We sell ELISA and chemiluminescence test kits to hospital and food laboratories, many of which still pipette and wash by hand.
We want to supply a benchtop automatic immunoassay analyzer along with the kits.

1. Quantity is 150 a year. Factory cost is to stay under €9,000 each, with at most €10,000 of dedicated tooling for the whole instrument.
2. The maker is a sheet-metal and machining shop. It has no moulding presses, and two fitters do all assembly.
3. It processes two 96-well plates at once without help: pipetting, shaking, incubation, washing and reading. Plates follow ANSI/SLAS: 127.76 x 85.48 mm, wells 9 mm apart.
4. It holds at least 80 sample tubes (13 x 75 mm), 8 reagent tubes (30 x 115 mm) and two boxes of 96 tips (122 x 79 x 78 mm), one with 60 mm tips, one with 90 mm tips.
5. One draw takes up to 800 µl.
6. Any crossing of the work area takes 1 s at most, lifting and lowering apart.
7. Plates shake at 800 rpm with 1 mm amplitude, and reach 37 °C within 10 minutes in a 20 °C room.
8. It reads absorbance at 450 and 630 nm up to OD 2.5, and luminescence in opaque plates.
9. Shut, it measures at most 750 mm wide, 900 mm deep and 750 mm high, without plugs and hoses. It weighs at most 85 kg dry.
10. The cover moves with 80 N or less and stays where it is left once its front edge is 150 mm up. Lifting it stops all driven motion within 0.2 s.
11. A spill of 250 ml must not reach live parts, and a leak must stop the pumps.
12. Used tips are emptied without lifting the cover. Wash and waste bottles stand outside.
13. It runs from 100 to 240 V under a PC's control by USB, and must be certifiable to IEC 61010-1.

---

The plates and the depth limit settle the plan first. I could put the two plates one behind the other and read both on one line. But a heated nest is 142 mm long, and that much more stage takes the case from 813 to 955 mm deep, past the 900 allowed. So the plates lie side by side, 204 mm apart, on one shuttle. Samples and tips stand in front on a shelf, with nine reagent places down the right side.

**Reaching every tube with the front left open**

A bridge gantry is stiffer, but its second rail would run where the user loads racks, and two fitters would have to align it. I choose a cantilever arm on a beam behind the chamber's rear wall. The arm passes through a slot, so the X drive stays out of the splashes.

The arm is milled 6061 aluminium, 14 x 33 mm. Head, pipettor and a 0.3 kg tool come to about 1.9 kg, or 18.6 N, centred about 470 mm from the root. With I = 14 x 33³/12 = 41,900 mm⁴ the arm sags 18.6 x 470³/(3 x 69,000 x 41,900) = 0.22 mm. The cone hangs 109 mm to the side. If all the weight hung there, the arm would twist 0.0016 rad and move a tip about 0.3 mm sideways at the wells. A well is 6.4 mm wide, so that is acceptable. Two 15 mm rails, 110 mm apart, take the overhang: 18.6 N x 550 mm / 110 mm = 93 N, plus the arm's own share, against a static rating of about 9 kN a block.

For the 1 s crossing I take 3 m/s² and 0.914 m/s. X then needs 0.74 s for 400 mm, and Y 0.77 s for 421.5 mm. A 15 mm lead screw would have to turn at 3,660 rpm, so both axes use belts at 50.8 mm a turn, which is 1,080 rpm. X moves 3.7 kg, or 4 kg with a tool, and then needs 18 N with friction; its size 23 motor should still give 37 N at full speed. Y needs 6 N plus friction against about 20 N. Polyurethane buffers end both travels.

Z travels 140 mm. At the top, a 90 mm tip clears a reagent tube by 8 mm. At the bottom, a 60 mm tip ends 3 mm above a sample tube's floor. Here the 15 mm screw suits. Pipettor and tool, 0.8 kg, turn it back with at most 0.8 x 9.81 x 0.015/2π = 0.019 N m. The anti-backlash nut drags with 0.025 N m, so I need no brake.

The pipettor works with air. An 8 mm ground piston with 20 mm of stroke draws 50.27 x 20 = 1,005 µl. An O-ring on the cone holds the tip. It should seat with 12 N, against 44 N from Z, and strip with 8 N, against 30 N from the ejector's motor.

**One washer and one luminescence probe for two plates**

The shuttle moves only front to back, so a fixed washer would mean two manifolds or a cross slide. Cost decides: the gantry carries one eight-channel wash head to either plate, and one luminescence probe too. The spigot's shoulder slides under a lip in the tool. The ejector then drops its collar into a round seat, which locks the tool, and its yoke into a vee, which squares it. Docked, the wash head is lowered 30 mm into a priming trough. That lift carries less than 1 kg and has 60 N.

The manifold is PVC, milled and cross-drilled, with bonded stainless needles. A pair spans 4.27 mm in a 6.4 mm well.

**Shaking and reading**

Each nest sits on a short rail and is driven by a 1 mm eccentric. At 800 rpm the peak acceleration is 83.8² x 0.001 = 7 m/s²; about 0.6 kg gives 4 N on a 1 mm crank, a few mN m against 36 available. A 30 W foil warms the 0.45 kg nest by 17 K in 0.45 x 900 x 17/30 = 230 s, losses apart. A 60 g plate with 100 µl in each well adds about 118 J/K: (405 + 118) x 17/30 = 296 s. But the wells stand about 2.5 mm clear of the nest. Air passes 0.026/0.0025 = 10 W/m²K and radiation about 5, over 0.011 m² together 0.165 W/K, so the plate lags by 118/0.165 = 715 s. Even a warm nest lifts it only 17 x (1 - e^(-600/715)) = 9.7 K in 10 minutes.

The shuttle takes both plates under a fixed bridge. The last row needs 218 + 49.5 = 267.5 mm of the 270 mm feed. The load is under 3 kg, so 1 m/s² takes 3 N plus friction, against 90 N. One lamp and one filter wheel feed fibres under both plates, and eight photodiodes above each plate look through lenses from separate black cells.

**A case and cover without moulds**

The case is 1.5 mm steel, laser-cut, folded and powder coated, on an 8 mm aluminium base. Most moving parts are cut from 6061 aluminium; guides, motors and pumps are bought.

A moulded cover over 600 mm wide would claim the tooling money for one piece. Instead, two routed 4 mm aluminium sides hold three aluminium bars with 4 mm smoked acrylic panes in their grooves. Sides of 10 mm ABS would craze under alcohol, and a crack at a pivot could drop the cover. The aluminium ones weigh 2 x 0.66 l x 2.7 kg/l = 3.6 kg, against 3.5 in ABS, and are nearly twice as stiff. A pivot's 14 mm hole bears about 215 N at most, or 4 N/mm². The bars need extrusion dies. The only other forming tool is a routed one for the vacuum-formed spill pan.

Two 140 N gas springs carry most of the raised cover. Disc springs press friction linings at each pivot, for about 7 N m a side. The gas springs' full length is the stop, at 85°.

**Leads, liquids and the order of building**

Flat cables roll in loops on X, Y, Z and the plate feed. Wash hoses and the probe's fibre would sag over the plates, so each runs through a flared fairlead to a loop round a 0.43 kg weight behind the wall. Two strands share it, about 2 N each. The weight rises 175 mm and pays out 350 mm.

A pan covers the supply and the boards on the base. Two trays lie under the pumps and the reagent side. The smaller holds about 0.3 litres, and a leak sensor in any of the three stops pumps and valves.

Supply, boards, trays and pumps go on the open base first. The plate stage, built aside, drops on its posts. Shelf and wall follow, then the reader bridge and the gantry from behind. The Y belt is endless, so it goes on before the idler's cap. The spill pan slides in from behind once every lead is plugged, and comes out that way for service. The deck goes in last, tilted, before the racks are loaded. For cleaning, two screws release it once the tip boxes, the reagent tubes, the sample rack and the front reagent strip are off.

**Check against the brief**

- Cost and tooling: not costed. Before release the pieces and assembly hours must be added up against €9,000, and the three extrusion dies and the pan's tool against €10,000. Served by the sheet-built cover, one wash head and one luminescence probe for both plates, and bought guides.
- Maker: met on presses; none of the pieces made for it needs a moulding press. At 1,650 hours a year, two fitters have 22 hours for each instrument; to be tested.
- Two plates, all steps: met in layout; full runs to be tested.
- Loading: met, with 96 samples, 9 reagents and two tip boxes.
- Draw: met, 1,005 µl of stroke and 800 µl tips.
- Crossing: met by calculation, 0.77 s at worst.
- Shaking: met by calculation. Warm-up: missed, with about 30 °C in the wells after 10 minutes. The metal of each nest must reach up around the wells, and the time be tested in them. How far it can reach has to be worked out from the undersides of the kits' plates, clear of the light paths.
- OD 2.5 and luminescence: to be tested.
- Size: met, 656 x 813 x 658 mm over pivot caps, switch bezel and inlet.
- Mass: to be weighed. I estimate about 76 kg.
- Cover: to be tested. I expect 66 N at most and holding from 12°, where the front edge is 111 mm up. Below that it sinks on to its buffers.
- Stopping: to be tested. Braking X in 0.1 s takes 37 N; friction gives 6 and the motor 31 of its 37. A relay then cuts the motors' supply.
- Spill: to be tested. The pan and each tray hold more than 250 ml. Leak stop: to be tested, since a leak must first reach one of the three sensors.
- Tips and bottles: met, with a side drawer and couplings on the left.
- Mains and USB: met in the parts, with a 100-240 V power supply and a USB socket wired to the controller; control by the PC is to be tested. IEC 61010-1: to be tested. There is no cover lock or stop button. Two switches sense the cover, each on its own line, and either stops the motors: with only one, a stuck switch would let the arm hit a hand. If the two disagree, the controller starts no run until both have opened together, since a stuck one agrees again once the cover is shut.

Weak spots, of which I accept the first: Y has only 1.5 mm in hand beyond the front tips and the tool seats, so the gantry must be set with care. The pivots lose about 12% of their friction if the disc springs settle by 0.3 mm, and the cover then holds only from higher up. That stays open: after settling the pivot caps must be tightened again until the cover's friction is back at 7 N m a side, and holding at 150 mm be tested before and after. Edges of the large sheets are broken by hand at the bench, which depends on the fitter. A missed one cuts, so the other fitter checks every sheet before it is coated. Alcohol can craze acrylic and ABS, so the manual bars it from the cover, the racks and the spill pan, and names soapy water instead. Where a sample was spilt it names diluted bleach, rinsed off after 10 minutes to spare the aluminium.

The model that follows doesn't have the changed nests yet, and is not released without them.

design.py (build123d, millimetres) builds the pieces and their assembly, and ends with product, the parts list, where each made piece names the folder of its shop programs. Its other words: bodies: what moves as one, the first standing still; joins: how the copies of a body hold; joints: a tree, each at 0 in the pose drawn; stops: copies that meet at the end of a range; loops: pins that close a linkage; couples: gears, screws, belts and cables; cables: drawn only; order: each copy with the way it comes from, and how far; show: about six seconds of the product at work; yearly: how many are made in a year; spec: the ratings, loads, sizes and flows of such a product; drives: what moves each axis; tools: tool points with their payload. Part 1 of 6:

FILE: design.py
"""Benchtop immunoassay analyzer for two microplates: cantilever pipetting gantry, washer, shakers and readers under a hood."""

import math
from functools import cache

from build123d import *


# A pair of numbers is a span: from, to. Single pieces stand on the datums of their unit; repeated ones have their own origin.
AX, AY, AZ = Vector(1, 0, 0), Vector(0, 1, 0), Vector(0, 0, 1)
LEFT, RIGHT = SIDES = (-1, 1)
HANDS = ("left", "right")
CUT = Mode.SUBTRACT
HERE = Location()
PITCH = {2: 0.4, 2.5: 0.45, 3: 0.5, 4: 0.7, 5: 0.8, 6: 1, 8: 1.25, 10: 1}
CLEARANCE = {2: 2.4, 2.5: 2.9, 3: 3.4, 4: 4.5, 5: 5.5}
HEADS = {"Cap": {2: (3.8, 2), 2.5: (4.5, 2.5), 3: (5.5, 3), 4: (7, 4), 5: (8.5, 5)}, "Button": {3: (5.7, 1.65), 4: (7.6, 2.2), 5: (9.5, 2.75)}}
KEYS = {"Cap": {2: 1.5, 2.5: 2, 3: 2.5, 4: 3, 5: 4}, "Button": {3: 2, 4: 2.5, 5: 3}, "Set": {3: 1.5, 5: 2.5}}
STANDARDS = {"Cap": "ISO4762", "Button": "ISO7380", "Set": "ISO4026"}
LEAD_IN, PRESS, BEARING_PRESS, SLIP = 0.4, 0.02, 0.01, 0.02
CLINCH_HOLE, SPRING_WASHER, STUD, LUG_T = 4.2, (3.1, 5.6, 1), (4, 10), 1  # self-clinching nut M3, DIN 7980 M3, self-clinching stud M4, ring terminal


def mid(span):
    return (span[0] + span[1]) / 2


def size(span):
    return span[1] - span[0]


def around(centre, width):
    return (centre - width / 2, centre + width / 2)


def sided(side, span):
    return span if side > 0 else (-span[1], -span[0])


def row(centre, pitch, count):
    return [centre + pitch * (k - (count - 1) / 2) for k in range(count)]


def grid(xs, ys, zs):
    xs, ys, zs = ([v] if isinstance(v, (int, float)) else v for v in (xs, ys, zs))
    return [(x, y, z) for x in xs for y in ys for z in zs]


def seat(point, up=AZ, along=None):
    """The place of a piece whose z axis points up and whose x axis points along."""
    return Plane(point, x_dir=along or (AY if abs(up.X) > 0.9 else AX), z_dir=up).location


# ---- Case
SKIN, SEAM = 1.5, 0.4
EDGE_BREAK = 0.3  # where a hand meets a piece that is too large to tumble; sheet is brushed before it is coated
HALF, DEPTH = 310, 800
INSIDE = HALF - SKIN
BOTTOM, BELT_LINE, SHELF, DECK, TOP = 25, 197, 232, 309, 645
CORNER_Y, LIP_Y, STEP_Y, BROW_Y, WALL_Y = 30, 15, 230, 443, 530
RETURN, SLOPE_RETURN, TOP_RETURN, REAR_RETURN, TOP_LIP = 30, 27, 40, 22, 14
ROOF, BACK = TOP - SKIN, DEPTH - SKIN
SLOPE = Vector(0, BROW_Y - STEP_Y, ROOF - DECK).normalized()
OFF_SLOPE = AX.cross(SLOPE)
BASE_Y, BASE_Z = (3.5, BACK), (26.5, 34.5)
FLOOR = BASE_Z[1]
FEET = grid((-235, 235), (80, 700), BASE_Z[0])
POST_X, POST_YS, POST_TOP = 290, (42, 208, 770), 229
POST = (16, POST_TOP - FLOOR, 4, 9)  # diameter, length, thread, depth of the screw
RAIL_Y, RAIL_BOTTOM, LEDGE_X = (8, 790), 178, 260
PANEL_YS, PANEL_SEAM = (65, 290, 518, 585, 766), 547
LEDGES = ((8, 480, LEDGE_X), (750, 790, 276))
SHELF_HALF, SHELF_BACK, TONGUE_X, TONGUE_Y, STIFFENER, SPARE_HOLES = 279.5, 247, 208, 480, 20, ((-190, 158), (219, 61))
WALL_HALF, WALL_POST_X, WALL_POST_Y = 289, (276.5, 306.5), (WALL_Y + SKIN, WALL_Y + SKIN + 10)
ARM_SLOT, HOSE_SLOT, WALL_HOLES = ((-277, 277), (479, 537)), ((-173, 116), (345, 410)), grid((-107, -82), WALL_Y, 616)
WALL_LEDGE_HALF, WALL_LEDGE, DECK_TILT = 272, 20, 16  # the wall's foot carries the deck, which tilts up and draws out
DECK_Y, DECK_STRIP_X = (STEP_Y, WALL_Y - SKIN), (SHELF_HALF + SEAM, INSIDE)
OPENING_W, OPENING_Y, NOTCH_W, NOTCH_BACK = 132, (256, 418), 42, 474
BLANK_X, BLANK_Z, BLANK_LAP = (-177, -127), (56, 106), 10
BEZEL_AT, BEZEL_D, BEZEL_T, BEZEL_EDGE, BEZEL_WELL, BEZEL_BOSS, WELL_DEPTH = (232, 0, 88), 90, 8, 2.5, (34, 42), (44, 52), 11
ROCKER_BODY, ROCKER_RIM, ROCKER_SEAT = (22, 30), (25, 33), 2  # two-pole rocker for a 22 x 30 cut-out
SHIELD_W, SHIELD_Z, SHIELD_ROOF = 90, (80, 125), 54  # over the back of the mains switch
PORT_Y, PORT_Z, PORT_OVAL, PORT_PITCH, PORT_T = 130, 131, (140, 68), 28, 3
PORT_FACE, PORT_FOOT, PORT_FOOT_Y = -306, 34, (70, 182)
FAN_Y, FAN_Z, FAN_SIZE, FAN_PITCH, FAN_T, GUARD_WIRE = 617, 100, 80, 71.5, 25, 1.6  # 80 mm fan
VENT, VENT_PITCH = (5, 70), 14
INLET_AT, INLET_BODY, INLET_PITCH = (210, DEPTH, 90), (28, 34), 40  # IEC 60320 C14
USB_AT, USB_BODY, USB_PITCH = (130, DEPTH, 76), (16, 14), 28  # USB B
HALL_ATS, HALL_D, MAGNET = grid((3, 63), 27, SHELF), 6, (10, 5)  # each hood switch senses at its face, above the steel: the shut hood's magnet gives 30 mT there

# ---- Hood, about its pivot, as it lies when shut
PIVOT_Y, PIVOT_Z, HOOD_ANGLE, HOOD_OPEN = 490, 615, 65, 85
HOOD = Pos(0, PIVOT_Y, PIVOT_Z) * Rot(-HOOD_ANGLE, 0, 0)
HOOD_HALF, HOOD_T, HOOD_EDGE = 312, 4, 1
HOOD_OUTLINE = [(-490, 43, 22), (-490, -404, 24), (-222, -404, 28), (-216, -337, 30), (-43, -77, 20), (39, -20, 36), (39, 43, 36)]  # y, z, radius
BAR_FRONT, BAR_TOP, BAR_T, BAR_LIP, BAR_RADIUS = -486, 39, 12, 2, 14
PANE_T, GLAZING, GROOVE_DEPTH, BAR_BACKING = 4, (7, 1.5), 8, 10  # a rubber strip lies behind each pane in its groove
GROOVE_W = PANE_T + GLAZING[1]
SILL_Z, FRONT_PANE_Z, TOP_PANE_Y, REAR_BAR_Y = -380, (-348, 20), (-454, -76), -50
BAR_ENDS = [(-480, -364), (-477, 30), (-58, 33)]
PANE_SCREW_XS, BETWEEN_SCREW_XS, HOOD_BUFFER_XS = row(0, 145, 5), row(0, 174, 4), (-230, 230)
SPARE_THREAD_XS, SPARE_THREAD_Y = row(0, 190, 4), -464
HANDLE_Y, HANDLE_Z, HANDLE_SIZE, HANDLE_CUP, HANDLE_PROUD = -413, -309, (70, 120), (56, 104, 24), 7.5
PIVOT_D, PIVOT_FLATS, PIVOT_PILOT, PIVOT_THREAD, PIVOT_RELIEF, PIVOT_NUT, PILOT_PLAY = 14, 11, (9, 1.3), (8, 11), (6.2, 2), (32, 8), 0.05
PIVOT_CAP, CAP_SPIGOT, CAP_THREAD, CAP_RELIEF, CAP_TRAVEL, SPANNER_HOLES = (28, 2.5), 0.7, (6, 8), (4.4, 2), 0.7, (3.2, 20)
FRICTION_WASHER, PRESSURE_WASHER = (14.3, 28, HOOD_HALF - HALF), (28, 4)
DISC_SPRING, DISC_COUNT = (14.2, 28, 1, 1.2), 3  # DIN 2093 B 28 in series, each pressed from 1.8 to 1.2 high: 1110 N, and 980 N when the stack has settled by 0.3
PRESSURE_WASHER_Z = 2 * FRICTION_WASHER[2] + HOOD_T
DISC_ZS = [PRESSURE_WASHER_Z + PRESSURE_WASHER[1] + k * DISC_SPRING[3] for k in range(DISC_COUNT)]
CAP_Z = DISC_ZS[-1] + DISC_SPRING[3]
PIVOT_SHOULDER, PIVOT_FLATS_Z = CAP_Z - CAP_SPIGOT - CAP_TRAVEL, PRESSURE_WASHER_Z - 1
STRUT_X, STRUT_EYE, STRUT_PIN_D, STRUT_TUBE, STRUT_ROD_D = 302, (12, 8), 6, (15, 14, 190), 6
STRUT_STROKE, STRUT_GUIDE, STRUT_PISTON = 140, 8, 6  # the hood uses 125.4 of the stroke
STRUT_ALONG, STRUT_RISE, STRUT_TOP = 320, 12, (-330, -34)
STRUT_PLATE, STRUT_PITCH, STRUT_BASE_T, STRUT_EAR_T = (52, 14), 36, 3, 6

# ---- Racks
RACK_X, RACK_Y, TUBE_PITCH, TUBE_COUNT, TUBE = -38, 139, (18.5, 18), (12, 8), (13, 75)  # 13 x 75 sample tubes
RACK_PLATE, RACK_T, RACK_POST, RACK_TRAY_X, RACK_TRAY_Y = (238, 160), 6, (8, 43, 3, 6), (-168, 81), (49, 227.5)
TUBE_SEAT, TUBE_SINK = 11, 3.15  # the holes in the rack's floor carry the tubes
RACK_POSTS = grid((-113, -37, 37, 113), -74, 0) + grid((-113, -37, 56, 113), 74, 0) + grid((-113, 113), 0, 0)  # one rear post is out of step and keys the rack
TIP_X, TIP_YS, TIP_BOX, TIP_TRAY_X, TIP_TRAY_Y, TIP_TRAY_T, TIP_SEAT, TIP_PLAY = 147, (105, 186), (122, 79, 78), (81.5, 214), (60, 227.5), 7, 3, 0.2
TIP_LENGTHS, TIP_PROUD, TIP_CARRIER = (60, 90), 17, (119, 76, 1)  # short tips for samples; long ones reach the floor of a reagent tube
TIP_RIM, TIP_COLLAR_D, TIP_ROOM, TIP_LEAD_IN = (7, 1.5), 6.3, 0.1, (0.2, 0.5)  # a tip's bore is TIP_ROOM wider than the cone
TIP_PLATE_Z = SHELF + TIP_TRAY_T - TIP_SEAT + TIP_BOX[2] - TIP_CARRIER[2]
CHUTE_AT, CHUTE_W, CHUTE_H, CHUTE_BORE, CHUTE_CAP, KEYHOLE = (233, 81), 30, 110, 22, 3, (14, 6.4, 6)
REAGENT_X, REAGENT_YS, REAGENT_PITCH, REAGENT_TUBE, REAGENT_SLOT = 243, (173, 303, 414), 37, (30, 115), (41, (247, 470))  # 50 ml tubes
REAGENT_STRIP, REAGENT_HOLE, REAGENT_POST, REAGENT_POSTS = (37, 110, 2), 31, (6, 67, 3, 6.5), [(-13.5, 18.5, 0), (13.5, -18.5, 0)]
REAGENT_FOOT, REAGENT_CUP = (37, 104, 6), 24  # cups the tubes' conical ends
DRAWER_X, DRAWER_Y, DRAWER_H, DRAWER_RIM, BIN, KNOB, TIN = (200, HALF), (60, 190), 131, 40, (100, 122, 126), (20, 16), 1  # for the used tips
HOUSING_X, HOUSING_Y, HOUSING_TOP, HOUSING_FOOT = (DRAWER_X[0] - MAGNET[1] - TIN, 306), around(mid(DRAWER_Y), size(DRAWER_Y) + 3), 220, 15

# ---- Bought guides, motors and belts
GUIDES = {12: dict(high=8, pitch=25, wide=27, long=45.4, top=13, under=3, holes=20, thread=3.5), 15: dict(high=10, pitch=40, wide=32, long=58.8, top=16, under=4, holes=25, thread=4)}  # MGN12H, MGN15H
NEMA = {23: dict(wide=56.4, holes=47.14, screw=4, deep=6, pilot=38.1, shaft=6.35), 17: dict(wide=42.3, holes=31, screw=3, deep=4.5, pilot=22, shaft=5), 11: dict(wide=28.2, holes=23, screw=2.5, deep=4.5, pilot=22, shaft=5), 8: dict(wide=20.3, holes=16, screw=2, pilot=15, shaft=3.5)}
SHAFT, SHAFT_FLAT, ENCODER, TENSION = 24, 0.5, (30, 7), 3
BELT_TURN, PULLEY_D, PULLEY_FLANGE, PULLEY_W, PULLEY_HUB, BELT_W, BELT_T = 50.8, 15.66, 21, 9, (16, 7), 6.35, 1.14  # MXL, 25 teeth
IDLER_SLEEVE, IDLER_RISE, CLAMP, CLAMP_REACH, CLAMP_OFFSET, CLAMP_PITCH = (7, 12), 6.5, (24, 12, 13), 8.5, 4.5, 16
BELT_R = PULLEY_D / 2 + BELT_T / 2
SCREW_D, NUT_D, NUT_FLANGE, NUT_PITCH, NUT_HOLE = 8, 10, (22, 3.5), 16, 10.2
DOWEL, DOWEL_PROUD, DOWEL_HOLE = (3, 10), 3, (3.05, 5)  # ISO 2338
BUSH, SMALL_BUSH = (10, 6), (6, 2)  # the hole, and the length in it
BUMPER, STOP_GAP, SENSOR, STANDOFF, BOARD_T = (8, 10), 0.3, (18, 7, 6), 8, 1.6
SENSOR_EYE = 4  # from the middle of a home sensor to its window
CORE, CORES, RIBBON_CLAMP, RIBBON_WINDOW = 1.3, 12, (10, 18, 6), (16, (0.8, 5))  # flat cables of AWG 24, up to three in a clamp

# ---- X stage
X_RANGE = (-14, 386)
UPRIGHT_X, UPRIGHT_FOOT, UPRIGHT_HEAD, UPRIGHT_DOWEL_Y = (258, 270), 744, 664, 700
BEAM_X, BEAM_Y, BEAM_Z, X_SEAT, X_RAIL_ZS, X_RAIL = (-305, 305), (611, 624), (430, 600), 612, (455, 565), 470
CARRIAGE_X, CARRIAGE_Y, CARRIAGE_Z, CARRIAGE_NOTCH = (-281, -181), (588, 596), (435, 585), (-263, 470)
X_STOP, X_BUFFER, BUFFER_STUD = (15, 28), (12, 12), (4, 8)  # the carriage's edges meet the buffers, which take its 1.5 J at full speed in 4 mm; the blocks stay on their rails for 5.6
X_BELT_Z, X_MOTOR_X, X_MOTOR_FACE, X_IDLER_X, X_CLAMP_X = 510, 226, 616, -288, -205
X_BELT_Y, X_RAIL_MID = CARRIAGE_Y[1] + CLAMP_REACH, mid(CARRIAGE_X) + mid(X_RANGE)
HANGER_X, HANGER_Z, BEAM_WAY, BAFFLE_Z = (-278, -248), (553, 630), (-217, BEAM_Y[0], 536), (303, BEAM_Z[0] - SEAM)
TRAY_X, TRAY_Y, TRAY_Z, TRAY_RIM, X_ANCHOR = (-215, 190), (BEAM_Y[1], 652), (548, 596), 14, -80  # the flat cables of X roll in a tray behind the beam

# ---- Arm
Y_RANGE = (-404, 17.5)  # 1.5 beyond the front row of tips and the tools' seats; the buffers then have 3 to give before the block meets the idler's cap or the arm's root
ARM_X, ARM_Y, ARM_Z, ROOT_Y, ROOT_Z = (-243, -229), (40, CARRIAGE_Y[0]), (481, 514), 532.5, (472, 548)
Y_RAIL, Y_RAIL_MID, Y_BLOCK_Y = 470, 294, 489
CHANNEL_X, CHANNEL_BACK, CHANNEL_TOP, RIBBON_X, Y_ANCHOR = -264, 527, 511, -252, 285
Y_BELT_X, Y_IDLER_Y, Y_MOTOR_Y = -207, 51, 561
Y_PLATE_X, Y_PLATE_Y, Y_PLATE_Z = (ARM_X[1], -183), (535, 587), (502, 508)
IDLER_X, IDLER_Y, IDLER_TOP, IDLER_POST = (ARM_X[1], -194), (ARM_Y[0], 59), 526.5, 9  # the head's buffers meet the idler's block in front and the motor's plate behind

# ---- Head
Z_RANGE, Z_LEAD = (-44, 96), 15
SADDLE_X, SADDLE_Y, SADDLE_Z, SADDLE_CHEEK = (-261, -187), (424, 508), (527, 535), (6, 470, 503)  # the cheek's thickness, back and bottom
Y_STOP_W, Y_BUFFER_Z = 9, mid(Y_PLATE_Z)  # a lug under the saddle, between the belt's runs, carries a buffer at each end
LOOP_ROOM = (-242, 456, 560)  # left of, before and below this the head is cut away, so that the arm's flat cables turn inside its outline
Y_BELT_Z = SADDLE_Z[0] - CLAMP_REACH
IDLER_SEAT, IDLER_CAP_PITCH, IDLER_CAP_SINK = Y_BELT_Z - IDLER_RISE, 9, 3
SPINE_X, HEAD_Y, SPINE_Z, HEAD_PLATE_X, PLATE_T = (-187, -181), (423, 485.5), (362, 548), (-190, -146.5), 6
COVER_T, COVER_X, COVER_TOP, COVER_NOTCH, COVER_SIDE, COVER_CREST = 1, (-260, -144), 597, ((-185, -173), 22), 33, ((-250, -205), 602, 24)
Z_RAIL, Z_RAIL_Y, Z_BLOCK_Z, Z_SCREW = 185, 471, 429, (-167, 445)
SLIDE_X, SLIDE_Y, SLIDE_Z, LUG_X, LUG_Y = (-168, -142), (457, 485), around(Z_BLOCK_Z, 32), (-176, -147), (433, 457)
VANE_X, VANE_Y, Y_FLAG, Y_FLAG_L = (-173, -157), (425, LUG_Y[0]), (SPINE_X[0], 479, 492), 30  # what the Z and Y home sensors see
FOOT_BEARING = (5, 11, 5)  # 685
Z_RIBBON_Y, Z_RIBBON_EXIT, HEAD_TAB_Z, PIP_TAB_Z, TAB_BACK = 499.5, 562, (496, 520), (476, 495), 508.5  # the pipettor's flat cable arches behind it, from tab to tab

# ---- Pipettor
CONE = (-127, 476, 341)
PISTON_RANGE, EJECT_RANGE, EJECT_Y = (0, 20), (-14, 0), 452
PIP_X, PIP_Y, PIP_BACK, PIP_FLOOR, PIP_SHELF, PIP_MOTOR = (SLIDE_X[1], -114), (440, 486), 4, (385, 393), (462, 468), 27
BARREL_D, BARREL_H, BARREL_FLATS, BORE_D, BORE_FLOOR, SPIGOT_THREAD = 16, 43, (14, 7), 8.4, 14.7, (6, 9.5)
SPIGOT_SEAL, GLAND, THREAD_RELIEF, SPIGOT_PLAIN = (6, 1), (7.6, 1.3), (6.6, 3.2), 1.8  # the O-ring is squeezed 20% on the plain length of the spigot
PISTON_D, PISTON_Z, CROSSHEAD = 8, (408, 437.7), (12, 6, 4)  # a plain ground plunger; 20 mm of stroke draw 1005 microlitres
PISTON_CORD, SEAL_ROOM, PISTON_BUSH_H, PLASTIC_PRESS = 1.5, (10.5, 1.7), 4.5, 0.05  # its O-ring stands still under the guide bush, squeezed 17%
PISTON_BUSH_BORE = 8.12  # before pressing, which closes it by 0.05: the piston then has 0.07 of play
PISTON_DEPTH, LOCK_NUT = 6, (3, 5.5, 1.5)  # ISO 4035 M3
PISTON_THREAD = PISTON_DEPTH + CROSSHEAD[2] + LOCK_NUT[2] + 1
PISTON_ROD_Z = PISTON_Z[1] - PISTON_DEPTH + PISTON_THREAD
CONE_NOSE, CONE_DS, CONE_H, AIR_DS, AIR_STEP = (3.2, 1.5), (4.6, 5.2), 8, (2.2, 3.1), 25.5
TIP_SEAL, TIP_SEAL_Z, TIP_GROOVE = (3.5, 1), 5, 1.3  # an O-ring in the cone holds and seals a tip, squeezed 24%, and 19 to 29% as its bore scatters by 0.1: 12 N seat it and 8 N strip it
SHOULDER_H, NECK, SHANK_D, SPIGOT_FLANGE, SPIGOT_FLATS, PORT_HEIGHT = 2, (3.8, 4), 5.9, (10, 4.7), 8, 12.5  # the shoulder above the cone stops a tip and carries a tool
COLLAR_D, COLLAR_Z, YOKE_W, YOKE_T, YOKE_EDGE, GUIDE_D, GUIDE_TOP, EJECT_THREAD = 9, (CONE[2] + 17, 380), 16, 5, 2, 8, 410, 8
PIP_WINDOW, PIP_WAY = (14, (469, 482)), PIP_FLOOR[1] + PORT_HEIGHT

# ---- Plate stage
FEED_RANGE, FEED_LEAD, SHAKE = (0, 270), 8, 1
STAGE_X, PLATE_Y, STATION_OFFSET, READ_Y = -6, 342, 102, 560
STATIONS = [Pos(STAGE_X - STATION_OFFSET, PLATE_Y, 0), Pos(STAGE_X + STATION_OFFSET, PLATE_Y, 0) * Rot(0, 0, 180)]
STATION_XS = row(STAGE_X, 2 * STATION_OFFSET, 2)
PLATE, WELL, WELL_PITCH = (85.48, 127.76, 14.35), (6.4, 10.7), 9  # ANSI/SLAS microplate
BED_W, BED_Y, BED_Z, BED_SLOT, BED_POSTS = 416, (256, 700), (POST_TOP, 237), (100, 272), grid(row(STAGE_X, 396, 2), (272, 680), 0)
FEED_RAIL, FEED_RAIL_XS, FEED_Z, FEED_SCREW = 315, row(STAGE_X, 348, 2), 236, 300
SHUTTLE_W, SHUTTLE_Y, SHUTTLE_Z, WINDOW = 378, (262, 422), (250, 256), (76, 112)
NUT_BLOCK_W, NUT_BLOCK_Y, NUT_BLOCK_Z, FEED_PLATE = 26, (406, 422), (224, 250), (140, 52)
NEST, NEST_Z, NEST_FLOOR, NEST_TAB, NEST_LEAD_IN, LIGHT_HOLE = (100, 142), (269, 281), 275, 96, 1, 4.5
NEST_PLAY, CORNER_RELIEF, PLUNGER, PLUNGER_RISE = 0.5, (6.4, 1.8), (4, 9, 2.5), 2.2  # thread, length and ball of the plungers; the plate presses each ball in by 0.3
SHAKE_X, SHAKE_RAIL_Y, SHAKE_MOTOR_Y, SHAKE_RAIL = 74, 30, -40, 50
HEATER_WAY, SHAKE_SENSOR_Y, INDEX_VANE, EYE_HOLE = (57, -5, SHUTTLE_Z[0]), -61, (25, 6, 2), 12
FEED_LOOP_X, FEED_ANCHOR, FEED_TRAY_X, FEED_TRAY_Y, FEED_TRAY_LOW, FEED_TRAY_FOOT = 62, PLATE_Y + mid(FEED_RANGE), (50, 76), (310, 500), 145, 20  # the shuttle's flat cables roll under the bed, beside its slot
FEED_HANGER_X, FEED_HANGER_Y, FEED_HANGER_LOW, FEED_HANGER_FOOT = (6.5, 72), around(PLATE_Y, 20), 205, 22
CRANK_HUB, CRANK_Z, ROLLER = 16, (260, 269, 274), (10, 19, 5)  # bearing 6800
BRIDGE_Y, BRIDGE_Z, PILLARS = (538, 608), (293, 299), grid(row(STAGE_X, 400, 2), (548, 598), 0)
PILLAR = (12, BRIDGE_Z[0] - BED_Z[1], 4, 8)
LENS_BAR, LENS_PITCH, FERRULE_D = (96, 16, 11), 86, 10
LENS, LENS_SEAT, LENS_APERTURE = (7.2, 1.2, 3), (7.3, 3.5), 6.4  # diameter, edge and middle; each images the beam at the liquid's surface, 0.8 across, on its 2, however the meniscus spreads it
MASK, MASK_CELL, REFERENCE_X, REFERENCE_FIBRE = (110, 16, 8), (7, 11, 5), 4.5 * WELL_PITCH, (2.2, 5.3)  # the fibre's diameter and height

# ---- Washer and luminescence probe
LIFT_RANGE, LIFT_BLOCK_Z, LIFT_RAIL, LIFT_SCREW_Y = (-30, 0), 393, 75, 565
LIFT_HALF, LIFT_SPINE_Y, LIFT_TOP, LIFT_PLATE_Y, LIFT_PLATE_Z = 23, (597, 605), 428, (542, 597), (334, 340)
STEM_HALF, STEM_Y, STEM_Z, STEM_FLANGE = 7, (528, 584), (378, 408), (22, 7)
CRADLE_HALF, CRADLE_Y, CRADLE_Z, PRONG_W, PRONG_Z = 51, (524, 528), (378, 452), 7.5, (385, 397)
MANIFOLD_HALF, MANIFOLD_Y, MANIFOLD_Z, HOLDER_BAR = 43, (507, 523), (369, 397), 12
GALLERY_D, GALLERIES, FEED_X, FEED_DS = 4.2, ((513, 379), (517, 385)), 2 * WELL_PITCH, (2.6, 3.4)  # dispense, suction
ELBOW_YS, ELBOW, ELBOW_THREAD, ELBOW_ROOM, HOSE_D, HOSE_Z = (512, 515), (7, 8, 9.5), (5, 4), 9, 5, MANIFOLD_Z[1] + 5  # the hoses leave above the manifold and clear the deck
NEEDLES, BOND_LINE = ((1.07, 514, (360, 376)), (1.47, 517, (357, 383))), 0.08  # dispense, suction: cannulas of gauge 19 and 17, y, z; a pair has 1.07 a side in a well
GRIP_HALF, GRIP_FRONT, GRIP_Z, GRIP_LIP, GRIP_ROOM, GRIP_DEPTH = 21, 487.5, (409, 448), (4, 2.5), (9.4, 14), 8.5
GRIP_Y, GRIP_SEAT, GRIP_BACK, WASH_GRIP_X = 492, 444, 508.5, -6  # where the cone stands in a tool, and where the ejector's yoke lies in its vee
COLLAR_SEAT, GRIP_THROAT = (COLLAR_D + 0.1, 3), 6.6  # the throat passes the spigot but not the collar
LIP_TOP = GRIP_SEAT - (size(COLLAR_Z) - YOKE_T) - 0.5
TROUGH_HALF, TROUGH_Y, TROUGH_Z, TROUGH_WALL, TROUGH_FRONT, TROUGH_KEY = 49, (466, 528), (DECK, 336), 5, 18, 12
WEEP_D, WEEP_PITCH, WEEP_Z = 3, 18, 316  # holes in the sides of the trough's holder, so that it dries
PROBE_X, PROBE_Y, PROBE_D, PROBE_Z, PROBE_HALF, DOCK_HALF, DOCK_Z = 146, 505, 6, (328, 425), 15, 24, (397, 451)
FIBRE_D, FIBRE_Z, PROBE_SEAL = 3, 420, (8.6, 6, 1.5)  # the seal's diameter, length and lip; it shuts a well against the light
PROBE_STUB, PROBE_SLOT, PROBE_EAR_Y = 7, 4, 503  # the probe's side exit passes up a slot in its holder, whose ears reach past its centre of weight
FAIRLEAD_HEAD, FAIRLEAD_TAIL, FAIRLEAD_BORE, FLARE, LINER = (20, 3), (12, 14), 5.6, (9, 72), (7.5, 4)  # the flare's radius and angle

# ---- Take-ups: behind the wall each hose and the fibre hangs in a loop round a weight, which draws it back with 2 N
TAKE_UP_ATS, TAKE_UP_W, TAKE_UP_TOP, TAKE_UP_LEG, TAKE_UP_REACH = ((-260, 566), (260, 566), (260, 598)), 84, 330, 22, 10
WEIGHT, WEIGHT_GROOVE, WEIGHT_Z, WEIGHT_RANGE, WEIGHT_PLAY = (70, 16), (60, 6), 105, (0, 175), 0.25  # a weight rests in its slot while the tool is docked, and pays out 350; the farthest well takes 310 of fibre and 180 of hose
LOOP_R, WEIGHT_SINK = (WEIGHT_GROOVE[0] + HOSE_D) / 2, STRUT_EYE[1] - SKIN - 2 * WEIGHT_PLAY

# ---- On the base
OPTICS_X, OPTICS_Z, FILTER_R, FILTER, WHEEL = -165, 85, 30, (12.5, 3), (80, 5, 16, 9)
INDEX_R, INDEX_D, NEUTRAL_T = 17, 4.5, 1  # a neutral glass behind the 630 nm filter passes a third of the lamp's strong red
OPTICS_PLATE_X, OPTICS_TOP, MOTOR_PLATE_Y, LAMP_PLATE_Y, WHEEL_Y = (-215, -135), 115, (600, 608), (572, 580), 584
PSU_AT, PSU, PSU_HOLES = (30, 722), (215, 115, 30), (150, 50)
CONTROLLER_AT, CONTROLLER = (60, 590), (170, 100)
DRIVER_ATS, DRIVER = ((55, 476), (55, 356)), (200, 100)
HEAD_BOARD_AT, HEAD_BOARD, DETECTOR, DETECTOR_PITCH, BOARD_MARGIN = (-216, 448), (48, 44), (MASK[0], 44), 102, 4
PMT_AT, PMT = (289.5, 680), (36, 70, 50)
DRIP_H, DRIP_RIM, DRIP_FLOOR, DRIP_RADII = 12, 4, 3, (10, 6)  # outside and inside corners
DRIP_TOP = FLOOR + DRIP_H
DRIP_X, DRIP_Y, DRIP_ARM_X, DRIP_BACK, DRIP_NOTCH = (-306, -60), (52, 240), -216, 622, (274, 198, 544)  # holds 0.5 litres, under couplings, valves, pumps and the left take-up; the notch passes two posts
SIDE_TRAY_X, SIDE_TRAY_FRONT, SIDE_TRAY_NOTCH = (201, 306), 220, 529  # holds 0.3 litres, under the reagent racks and the right take-ups
PAN_X, PAN_Y, PAN_RIMS, PAN_DEPTH, PAN_T, PAN_DRAFT, PAN_POST = (-122, 180), (244, 794), (8, 18), 10, 2, 10, (80, 7, 4)  # holds 1.4 litres, over all boards and the supply
PAN_RIM_T, PAN_WALL_T, LEAK_SENSOR = 2.1, 1.5, (24, 14)  # as it is formed, the sheet thins in the walls and gathers in the rim
PAN_TOP = FLOOR + PAN_POST[0] + PAN_RIM_T
LEAK_ATS = {"Spill pan": (145, 620, PAN_TOP - PAN_DEPTH), "Drip tray": (-250, 172, FLOOR + DRIP_FLOOR), "Side tray": (250, 490, FLOOR + DRIP_FLOOR)}
PUMP_ATS, PUMP_PITCH, VALVE_ATS, VALVE_PITCH = ((-130, 100), (-130, 190)), 50, ((-215, 150), (-215, 195)), 30
PUMP_SIZES = ((40, 62, 32), (48, 75, 42))  # dispense, suction: the head's length and height, and the motor's diameter
EARTH_AT, BOND_AT = (215, 730, FLOOR), (215, 705, FLOOR)

# ---- Plugs, in the frames of their boards
PLUG_EDGE = 7


def plug_row(y, pitch, *names):
    return {name: (x, y) for name, x in zip(names, row(0, pitch, len(names)))}


CONTROLLER_PLUGS = {
    **plug_row(CONTROLLER[1] / 2 - PLUG_EDGE, 19, "left detector", "level", "leak", "hood", "photomultiplier", "right detector", "usb", "supply"),
    **plug_row(PLUG_EDGE - CONTROLLER[1] / 2, 16, "fan", "lamp", "pump 1", "pump 2", "valve 1", "valve 2", "left heater", "right heater", "bus"),
    "left leak": (-66.5, 22), "right leak": (-47.5, 22),
}
DRIVER_PLUGS = {
    **plug_row(PLUG_EDGE - DRIVER[1] / 2, 36, *(f"motor {k}" for k in range(1, 6))),
    **plug_row(PLUG_EDGE - DRIVER[1] / 2, 108, "arm", "head motors"),
    "hood": (-18, PLUG_EDGE - DRIVER[1] / 2),
    **plug_row(DRIVER[1] / 2 - PLUG_EDGE, 20, *(f"sensor {k}" for k in range(1, 5)), "head signals", "sensor 5", "bus out", "bus in", "supply"),
}
HEAD_PLUGS = {"motors": (-9, -7), "signals": (-12, 5), "pipettor": (4, 15), "z motor": (13, -8), "z sensor": (13, 3)}
DETECTOR_PLUG = (0, -16)


# ---- Features
def sketch_plane(way, at):
    return Plane(way * at, x_dir=AY if way == AX else AX, z_dir=way)


def block(x, y, z, mode=Mode.ADD, r=0, along=AZ):
    """Extrudes the rectangle between two spans along the third; r rounds its corners."""
    across, up, depth = (y, z, x) if along == AX else (x, (-z[1], -z[0]), y) if along == AY else (x, y, z)
    with BuildSketch(sketch_plane(along, depth[0])) as outline:
        with Locations((mid(across), mid(up))):
            if 2 * r >= min(size(across), size(up)):
                SlotOverall(max(size(across), size(up)), 2 * r, rotation=90 * (size(up) > size(across)))
            elif r:
                RectangleRounded(size(across), size(up), r)
            else:
                Rectangle(size(across), size(up))
    extrude(outline.sketch, size(depth), dir=along, mode=mode)


def prism(corners, along, span, mode=Mode.ADD):
    """Extrudes an outline in the two other axes; a corner's third number rounds it."""
    flip = -1 if along == AY else 1
    with BuildSketch() as outline:
        Polygon(*[(c[0], flip * c[1]) for c in corners], align=None)
        for u, v, r in (c for c in corners if len(c) > 2):
            fillet(outline.vertices().sort_by_distance((u, flip * v, 0))[0], r)
    extrude(sketch_plane(along, span[0]) * outline.sketch, size(span), dir=along, mode=mode)


def rods(d, points, way, length, mode=Mode.ADD):
    with Locations([seat(p, way) for p in points]):
        Cylinder(d / 2, length, align=(Align.CENTER, Align.CENTER, Align.MIN), mode=mode)


def drill(d, points, way, depth):
    rods(d, points, way, depth, CUT)


def bore(d, points, way, depth):
    """A hole that takes a part, with a lead-in."""
    drill(d, points, way, depth)
    with Locations([seat(p, way) for p in points]):
        Cone(d / 2 + LEAD_IN, d / 2, LEAD_IN, align=(Align.CENTER, Align.CENTER, Align.MIN), mode=CUT)


def blind_thread(d, points, way, depth):
    """A tapped hole for a screw that enters by depth, with the tap's run-out and the core drill below it."""
    drill(d, points, way, depth + 2 * PITCH[d])
    drill(round(d - PITCH[d], 1) if d > 2.5 else d - PITCH[d], points, way, depth + 5 * PITCH[d])


def spun(profile, mode=Mode.ADD):
    """Revolves (diameter, z) corners about z."""
    with BuildSketch(Plane.XZ) as section:
        Polygon(*[(d / 2, z) for d, z in profile], align=None)
    revolve(section.sketch, Axis.Z, mode=mode)


def eased(d, z0, z1, edge=LEAD_IN):
    """The corners of a round length with a lead-in at both ends."""
    return [(d - 2 * edge, z0), (d, z0 + edge), (d, z1 - edge), (d - 2 * edge, z1)]


def flange(a, b, out, way, leg, t=SKIN, relieved=(False, False)):
    """Folds the sheet's outer edge from a to b by 90 degrees at a radius of one thickness. out points off the sheet, way along the leg."""
    plane = Plane(a, x_dir=out, z_dir=out.cross(way))
    run = (Vector(b) - Vector(a)).dot(plane.z_dir)
    along = plane.z_dir * math.copysign(1, run)
    with BuildSketch(plane) as strip:
        Rectangle(2 * t, t, align=(Align.MAX, Align.MIN))
    with BuildSketch(plane) as notch:
        Rectangle(3 * t, t, align=(Align.MAX, Align.MIN))
    with BuildSketch(plane) as section:
        with Locations((-2 * t, 2 * t)):
            Circle(2 * t)
            Circle(t, mode=CUT)
            Rectangle(2 * t, 2 * t, align=(Align.MIN, Align.MAX), mode=Mode.INTERSECT)
        with Locations((0, 2 * t)):
            Rectangle(t, leg - 2 * t, align=(Align.MAX, Align.MIN))
    extrude(strip.sketch, abs(run), dir=along, mode=CUT)
    for inner, start, onward in zip(relieved, (0, abs(run)), (-along, along)):
        extrude(Pos(along * start) * (notch if inner else strip).sketch, 1.2 * t if inner else 4 * t, dir=onward, mode=CUT)
    extrude(section.sketch, abs(run), dir=along)


def break_edges(part, edge, t=SKIN, shortest=2):
    """Chamfers the outline and the openings of a cut sheet on both sides. Holes up to 12 across and the short edges where bends meet stay as they are."""
    if edge:
        sides = [face for face in part.faces() if face.area > t * face.outer_wire().length / 2]
        rims = [rim for face in sides for wire in face.wires() if wire.length > 12 * math.pi for rim in wire.edges()]
        chamfer([rim for rim in rims if rims.count(rim) == 1 and rim.length > shortest], edge)


class Screws:
    """Screws of one size whose heads bear at points and which pass grip mm of clearance hole along way, at each of places."""

    groups = []

    def __init__(self, kind, d, length, way, points, grip=0, places=(HERE,)):
        self.kind, self.d, self.length, self.way, self.points, self.grip = kind, d, length, way, points, grip
        self.piece = f"{kind} screw M{d}x{length}"
        self.seats = [place * seat(p, -way) for place in places for p in points]
        first = sum(len(group.seats) for group in Screws.groups if group.piece == self.piece)
        self.names = [f"{self.piece}-{first + k + 1}" for k in range(len(self.seats))]
        Screws.groups.append(self)

    def axes(self, own, depth):
        """For each direction, the points that lie depth under the heads: in the unit's own frame, or as placed."""
        found = {}
        for point, way in [(Vector(p), self.way) for p in self.points] if own else [(s.position, -s.z_axis.direction) for s in self.seats]:
            found.setdefault(tuple(round(v, 9) + 0 for v in way), []).append(point + way * depth)
        return [(Vector(way), points) for way, points in found.items()]


def clear(*groups, own=False, sunk=0):
    """Clearance holes, counterbored if the heads are sunk."""
    for group in groups:
        for way, points in group.axes(own, 0):
            drill(CLEARANCE[group.d], points, way, group.grip)
            if sunk:
                drill(HEADS[group.kind][group.d][0] + 0.5, points, -way, sunk)


def tap(*groups, own=False, through=0):
    """Tapped holes: blind, or through a wall of that thickness."""
    for group in groups:
        for way, points in group.axes(own, group.grip):
            if through:
                drill(group.d, points, way, through)
            else:
                blind_thread(group.d, points, way, group.length - group.grip)


def square(pitch, z=0):
    return grid(around(0, pitch), around(0, pitch), z)


def rail_holes(width, length):
    return row(0, GUIDES[width]["pitch"], int((length - 9) // GUIDES[width]["pitch"]) + 1)


def rail_screws(width, length, block_at, places, spare=0, step=2):
    """Screws in every hole of a rail, or in every second and its last, except under the block and in the spare holes at its end."""
    guide, holes = GUIDES[width], rail_holes(width, length)
    free = [x for x in holes[:len(holes) - spare] if abs(x - block_at) > guide["long"] / 2 + 3]
    return Screws("Cap", 3, 8 if width == 12 else 12, -AZ, grid(sorted({*free[::step], free[-1]}), 0, guide["high"] - 4.5), guide["high"] - 4.5, places)


def block_screws(width, length, grip, places):
    return Screws("Cap", 3, length, -AZ, square(GUIDES[width]["holes"], GUIDES[width]["top"] + grip), grip, places)


def motor_screws(frame, length, grip, places):
    return Screws("Cap", NEMA[frame]["screw"], length, -AZ, square(NEMA[frame]["holes"], grip), grip, places)


def nut_screws(length, grip, place):
    return Screws("Cap", 3, length, -AZ, grid(around(0, NUT_PITCH), 0, grip), grip, [place])


def board_holes(board, z=0):
    return grid(around(0, board[0] - 2 * BOARD_MARGIN), around(0, board[1] - 2 * BOARD_MARGIN), z)


def stops(rail, length):
    """Where the bumpers stand at both ends of a rail."""
    return [rail * Pos(x, 0, 0) for x in around(0, length + BUMPER[0] + 1)]


# ---- Places of the bought units
X_RAILS = [seat((X_RAIL_MID, X_SEAT, z), -AY) for z in X_RAIL_ZS]
X_BLOCKS = [seat((mid(CARRIAGE_X), X_SEAT, z), -AY) for z in X_RAIL_ZS]
X_MOTOR = seat((X_MOTOR_X, X_MOTOR_FACE, X_BELT_Z), -AY)
X_PULLEY = seat((X_MOTOR_X, X_BELT_Y, X_BELT_Z), AY)
X_IDLER = seat((X_IDLER_X, X_BELT_Y, X_BELT_Z), -AY)
X_CLAMP = seat((X_CLAMP_X, CARRIAGE_Y[1], X_BELT_Z + BELT_R), AY, -AX)
Y_RAIL_AT, Y_BLOCK = (seat((mid(ARM_X), y, ARM_Z[1]), AZ, AY) for y in (Y_RAIL_MID, Y_BLOCK_Y))
Y_MOTOR = seat((Y_BELT_X, Y_MOTOR_Y, Y_PLATE_Z[0]))
Y_PULLEY, Y_IDLER = (seat((Y_BELT_X, y, Y_BELT_Z)) for y in (Y_MOTOR_Y, Y_IDLER_Y))
Y_CLAMP = seat((Y_BELT_X + BELT_R, Y_BLOCK_Y, SADDLE_Z[0]), -AZ, AY)
Z_RAIL_AT, Z_BLOCK = (seat((SPINE_X[1], Z_RAIL_Y, z), AX, AZ) for z in (mid(SPINE_Z), Z_BLOCK_Z))
Z_MOTOR = seat((*Z_SCREW, SPINE_Z[1] + PLATE_T), -AZ, -AX)
Z_NUT = seat((*Z_SCREW, SLIDE_Z[1]), -AZ, AY)
Z_BEARING = Pos(*Z_SCREW, SPINE_Z[0] - PLATE_T)
PIP_MOTORS = [seat((CONE[0], y, PIP_SHELF[1]), -AZ) for y in (CONE[1], EJECT_Y)]
PRESSURE_PORT = (CONE[0], CONE[1] - BARREL_D / 2, PIP_FLOOR[1] + PORT_HEIGHT)
FEED_RAILS = [seat((x, PLATE_Y + mid(FEED_RANGE), BED_Z[1]), AZ, AY) for x in FEED_RAIL_XS]
FEED_BLOCKS = [seat((x, PLATE_Y, BED_Z[1]), AZ, AY) for x in FEED_RAIL_XS]
FEED_MOTOR = seat((STAGE_X, BED_Y[1] + PLATE_T, FEED_Z), -AY)
FEED_NUT = seat((STAGE_X, NUT_BLOCK_Y[1], FEED_Z), -AY)
SHAKE_GUIDE = seat((SHAKE_X, SHAKE_RAIL_Y, SHUTTLE_Z[1]), AZ, AY)
SHAKE_GUIDES = [station * SHAKE_GUIDE for station in STATIONS]
SHAKE_MOTORS = [station * Pos(SHAKE_X, SHAKE_MOTOR_Y, SHUTTLE_Z[0]) for station in STATIONS]
CRANKS = [station * Pos(SHAKE_X, SHAKE_MOTOR_Y, 0) for station in STATIONS]
ROLLERS = [crank * Pos(SHAKE, 0, CRANK_Z[1]) for crank in CRANKS]
LIFT_RAIL_AT, LIFT_BLOCK = (seat((0, LIFT_SPINE_Y[0], z), -AY, AZ) for z in (LIFT_BLOCK_Z + mid(LIFT_RANGE), LIFT_BLOCK_Z))
LIFT_MOTOR = seat((0, LIFT_SCREW_Y, LIFT_PLATE_Z[0]), AZ, AY)
LIFT_NUT = seat((0, LIFT_SCREW_Y, STEM_Z[0]), AZ, AY)
FILTER_MOTOR = seat((OPTICS_X, MOTOR_PLATE_Y[1], OPTICS_Z), -AY)
WHEEL_AT = seat((OPTICS_X, WHEEL_Y, OPTICS_Z), AY)
FILTER_SEATS = [Rot(0, 0, 180 + 60 * k) * Pos(FILTER_R, 0, 0) for k in range(6)]
LAMP = seat((OPTICS_X - FILTER_R, LAMP_PLATE_Y[0], OPTICS_Z), -AY, AZ)
FERRULE = seat((OPTICS_X - FILTER_R, MOTOR_PLATE_Y[1], OPTICS_Z), AY)
LENS_BARS = [Pos(x, READ_Y, BED_Z[1]) for x in STATION_XS]
LENSES = [(x + dx, READ_Y, BRIDGE_Z[1] - LENS_SEAT[1]) for x in STATION_XS for dx in row(0, WELL_PITCH, 8)]
MASKS = [Pos(x, READ_Y, BRIDGE_Z[1]) for x in STATION_XS]
DETECTORS = [seat((x, READ_Y, BRIDGE_Z[1] + MASK[2] + BOARD_T), -AZ) for x in STATION_XS]
PLUNGERS = [seat(AZ * (NEST_FLOOR + PLUNGER_RISE) - way * (across / 2 + NEST_PLAY), way) for way, across in zip((AX, AY), PLATE)]
ELBOWS = [(side * FEED_X, y, MANIFOLD_Z[1]) for side, y in zip(SIDES, ELBOW_YS)]
FAIRLEADS = {
    "Cradle": [seat((side * FEED_X, CRADLE_Y[0], HOSE_Z), AY) for side in SIDES],
    "Probe dock": [seat((PROBE_X, CRADLE_Y[0], FIBRE_Z), AY)],
    "Probe holder": [seat((PROBE_X, MANIFOLD_Y[1], FIBRE_Z), -AY)],
}
TAKE_UPS = [Pos(*at, 0) for at in TAKE_UP_ATS]
WEIGHTS = [seat((x, y - WEIGHT_PLAY, WEIGHT_Z), -AY) for x, y in TAKE_UP_ATS]
TAKE_UP_HOLES = grid(around(0, 2 * LOOP_R), -TAKE_UP_REACH, TAKE_UP_TOP)
RIBBON_CLAMPS = {  # at both ends of each loop
    "Cable tray": seat((X_ANCHOR, mid(TRAY_Y), TRAY_Z[0] + SKIN)),
    "Cable hanger": seat((HANGER_X[1] - RIBBON_CLAMP[0] / 2, mid(TRAY_Y), HANGER_Z[1])),
    "Cable channel": seat((RIBBON_X, Y_ANCHOR, ARM_Z[0]), AZ, AY),
    "Saddle": seat((RIBBON_X, LOOP_ROOM[1] + 7, SADDLE_Z[1]), AZ, AY),
    "Head back": seat((COVER_X[1] - COVER_T, Z_RIBBON_Y, mid(HEAD_TAB_Z) + 2), -AX, AZ),
    "Pipettor cover": seat((PIP_X[1] + COVER_T, Z_RIBBON_Y, PIP_TAB_Z[1] - 6), AX, AZ),
    "Feed tray": seat((FEED_LOOP_X, FEED_ANCHOR, FEED_TRAY_LOW + SKIN), AZ, AY),
    "Feed hanger": seat((FEED_LOOP_X, PLATE_Y, FEED_HANGER_LOW), -AZ, AY),
}
CONTROLLER_SEAT, *DRIVER_SEATS = (Pos(*at, FLOOR + STANDOFF) for at in (CONTROLLER_AT, *DRIVER_ATS))
HEAD_BOARD_SEAT = Pos(*HEAD_BOARD_AT, SADDLE_Z[1] + STANDOFF)
PUMPS, VALVES = ([Pos(*at, DRIP_TOP) for at in ats] for ats in (PUMP_ATS, VALVE_ATS))
PORTS = [seat((PORT_FACE, y, PORT_Z), -AX) for y in row(PORT_Y, PORT_PITCH, 4)]
FAN = seat((-HALF, FAN_Y, FAN_Z), -AX)
BEZEL = seat(BEZEL_AT, -AY)
INLET, USB = seat(INLET_AT, AY), seat(USB_AT, AY)
EARTH_STUDS = {"Front panel": seat(Vector(BEZEL_AT) - AZ * 36, AY), "Rear panel": seat((250, DEPTH, 60), -AY)}  # the front one lies behind the bezel
RACK = Pos(RACK_X, RACK_Y, SHELF + RACK_T)
TUBES = grid(row(0, TUBE_PITCH[0], TUBE_COUNT[0]), row(0, TUBE_PITCH[1], TUBE_COUNT[1]), 0)
REAGENT_RACKS = [Pos(REAGENT_X, y, SHELF) for y in REAGENT_YS]
FEED_BUMPERS, LIFT_BUMPER = stops(FEED_RAILS[0], FEED_RAIL), stops(LIFT_RAIL_AT, LIFT_RAIL)[1]
X_STOP_XS = [edge + end + side * (STOP_GAP + X_BUFFER[1] + X_STOP[0] / 2) for side, edge, end in zip(SIDES, (CARRIAGE_NOTCH[0], CARRIAGE_X[1]), X_RANGE)]
X_STOPS = [seat((x, X_SEAT, X_RAIL_ZS[0]), -AY) for x in X_STOP_XS]
X_BUFFERS = [seat((x - side * X_STOP[0] / 2, mid(CARRIAGE_Y), X_RAIL_ZS[0]), -AX * side) for side, x in zip(SIDES, X_STOP_XS)]
Y_STOP_Y = [face - end - side * (STOP_GAP + X_BUFFER[1]) for side, face, end in zip(SIDES, (IDLER_Y[1], Y_PLATE_Y[0]), Y_RANGE)]
Y_BUFFERS = [seat((Y_BELT_X, y, Y_BUFFER_Z), AY * side) for side, y in zip(SIDES, Y_STOP_Y)]

SENSORS = dict(  # home sensors, each 2 to 9 mm from an edge, vane or hole that passes it
    x=seat((-236, BEAM_Y[0], 536), -AY),
    y=seat((ARM_X[1], 490, Y_FLAG[2]), AX),
    z=seat((SPINE_X[1], 428.5, 510), AX, AZ),
    feed=seat((FEED_RAIL_XS[0] + 22, PLATE_Y - 60, BED_Z[1]), AZ, AY),
    lift=seat((LIFT_HALF - 4.5, LIFT_SPINE_Y[0], 399), -AY, AZ),
    wheel=seat((OPTICS_X, MOTOR_PLATE_Y[0], OPTICS_Z - INDEX_R - SENSOR_EYE), -AY, AZ),
    **{hand: station * Pos(SHAKE_X - SENSOR_EYE, SHAKE_SENSOR_Y, SHUTTLE_Z[1]) for hand, station in zip(HANDS, STATIONS)},
)
WASH_DOWELS = grid(around(0, 2 * CRADLE_HALF - PRONG_W), mid(MANIFOLD_Y), PRONG_Z[1] + DOWEL_PROUD - DOWEL[1])
PROBE_DOWELS = grid(around(PROBE_X, 2 * DOCK_HALF - PRONG_W), mid(MANIFOLD_Y), DOCK_Z[0] + size(PRONG_Z) + DOWEL_PROUD - DOWEL[1])
ROOT_DOWELS, BEAM_DOWELS = grid(mid(ARM_X), ARM_Y[1], around(mid(ROOT_Z), 26)), grid(around(0, 2 * mid(UPRIGHT_X)), BEAM_Y[1], (438, 515))
SPINE_DOWELS, FOOT_DOWELS = [(SPINE_X[0], 438, 509), (SPINE_X[0], 470, mid(SADDLE_Z))], grid(around(0, 2 * mid(UPRIGHT_X)), UPRIGHT_DOWEL_Y, FLOOR)
DOWELS = {  # by the piece that they are pressed into
    "Cradle": [Pos(*p) for p in WASH_DOWELS],
    "Probe dock": [Pos(*p) for p in PROBE_DOWELS],
    **{holder: [seat(Vector(p) - way * proud, way) for p in points] for holder, points, way, proud in (
        ("X carriage", ROOT_DOWELS, AY, DOWEL_PROUD), ("X beam", BEAM_DOWELS, -AY, DOWEL_PROUD), ("Spine", SPINE_DOWELS, AX, DOWEL[1] - size(SPINE_X)), ("Base plate", FOOT_DOWELS, -AZ, DOWEL_PROUD + 1),
    )},
}

# ---- Gas springs: the lower pin stands on the cheek's slope, the upper one on the hood's side
STRUT_SEAT = Vector(0, STEP_Y, DECK) + SLOPE * STRUT_ALONG
STRUT_LOW = STRUT_SEAT + OFF_SLOPE * STRUT_RISE
STRUT_FEET = [seat(STRUT_SEAT + AX * (side * STRUT_X), OFF_SLOPE, AX * side) for side in SIDES]


def strut_top(angle):
    return (Pos(0, PIVOT_Y, PIVOT_Z) * Rot(-angle, 0, 0) * Pos(0, *STRUT_TOP)).position


STRUT_WAY = (strut_top(HOOD_ANGLE) - STRUT_LOW).normalized()
STRUT_SHUT, STRUT_DRAWN, STRUT_OPEN = ((strut_top(angle) - STRUT_LOW).length for angle in (0, HOOD_ANGLE, HOOD_OPEN))
STRUTS = [seat(STRUT_LOW + AX * (side * STRUT_X), STRUT_WAY) for side in SIDES]

# ---- Screws. Case screws are button heads: 1.5 mm sheet takes no countersink
# Set screws, lock nuts and the screws on what is driven or shakes are set with medium threadlocker.
# The hood's screws and pivots have a dry nylon patch on the thread instead, which does not craze its ABS and acrylic.
POST_POINTS = grid(around(0, 2 * POST_X), POST_YS, 0) + BED_POSTS
POST_SCREWS = Screws("Cap", 4, 16, AZ, [(x, y, BASE_Z[0]) for x, y, _ in POST_POINTS], 8)
UPRIGHT_SCREWS = Screws("Cap", 5, 20, AZ, grid(around(0, 2 * mid(UPRIGHT_X)), (634, 668, 734), BASE_Z[0]), 8)
WALL_POST_SCREWS = Screws("Cap", 4, 16, AZ, grid((-299, -284, 284, 299), mid(WALL_POST_Y), BASE_Z[0]), 8)
FRONT_SCREWS = Screws("Button", 4, 8, AZ, grid(row(0, 280, 3), 16, BOTTOM), SKIN)
RIM_SCREWS = Screws("Button", 4, 12, -AZ, grid(around(0, 2 * POST_X), POST_YS[:2], SHELF), 2 * SKIN)
LEDGE_SCREWS = Screws("Button", 4, 10, -AZ, grid(around(0, 2 * POST_X), POST_YS[2], POST_TOP + SKIN), SKIN)
SHELF_SCREWS = Screws("Button", 3, 6, -AZ, grid((-265, 265), (27, 238), SHELF) + grid(265, (67, 473), SHELF), SKIN)
PANEL_SCREWS = {side: Screws("Button", 3, 6, -AX * side, grid(side * HALF, PANEL_YS, BELT_LINE - 10), SKIN) for side in SIDES}
SKIRT_SCREWS = {side: Screws("Button", 3, 8, -AX * side, grid(side * HALF, PANEL_YS, mid(BASE_Z)), SKIN) for side in SIDES}
REAR_SCREWS = Screws("Button", 3, 6, -AY, grid((-297, 297), DEPTH, row(430, 180, 3)), SKIN)
REAR_SKIRT_SCREWS = Screws("Button", 3, 8, -AY, grid(row(0, 260, 3), DEPTH, mid(BASE_Z)), SKIN)
TOP_SCREWS = Screws("Button", 3, 6, -AZ, grid((-286, 286), (461, 617, 764), TOP), SKIN)
TOP_POST_SCREWS = Screws("Button", 3, 10, -AZ, grid((-286, 286), mid(WALL_POST_Y), TOP), 2 * SKIN)
WALL_SCREWS = Screws("Button", 3, 8, AY, grid((-283, 283), WALL_Y, (460, 526, 605)), SKIN)
DECK_SCREWS = Screws("Button", 3, 6, -AZ, grid((-240, 240), WALL_Y - WALL_LEDGE / 2, DECK), SKIN)
BEZEL_SCREWS = Screws("Button", 3, 6, AZ, grid((-33, 33), 0, -SKIN - TIN), SKIN + TIN, [BEZEL])
FAN_SCREWS = Screws("Button", 4, 12, -AZ, square(FAN_PITCH, GUARD_WIRE), GUARD_WIRE + SKIN, [FAN])
INLET_SCREWS = Screws("Button", 3, 8, -AZ, grid(around(0, INLET_PITCH), 0, 3), 3, [INLET])
USB_SCREWS = Screws("Button", 3, 8, -AZ, grid(around(0, USB_PITCH), 0, 3), 3, [USB])
PORT_SCREWS = Screws("Cap", 4, 22, -AZ, grid(PORT_FACE + 24, around(mid(PORT_FOOT_Y), 92), DRIP_TOP + PORT_T), PORT_T + DRIP_H)
BAR_SCREWS = {side: Screws("Button", 5, 16, -AX * side, [(side * (HOOD_HALF + HOOD_T), y, z) for y, z in BAR_ENDS], HOOD_T, [HOOD]) for side in SIDES}
# The heads of the pane screws seat on the bars; their tips stand 0.5 in the rubber, opposite the lips.
FRONT_STRIP_ZS, TOP_STRIP_YS = (around(mid(span), size(span) - GROOVE_DEPTH) for span in (FRONT_PANE_Z, TOP_PANE_Y))
SILL_SCREWS, BROW_SCREWS = (Screws("Button", 3, 5, -AY, grid(PANE_SCREW_XS, BAR_FRONT + BAR_T, z), 0, [HOOD]) for z in FRONT_STRIP_ZS)
ROOF_SCREWS = Screws("Button", 3, 5, AZ, grid(PANE_SCREW_XS + BETWEEN_SCREW_XS, TOP_STRIP_YS[0], BAR_TOP - BAR_T), 0, [HOOD])
SPARE_SCREWS = Screws("Button", 4, 6, AZ, grid(SPARE_THREAD_XS, SPARE_THREAD_Y, BAR_TOP - BAR_T), 0, [HOOD])  # they shut the brow bar's spare threads
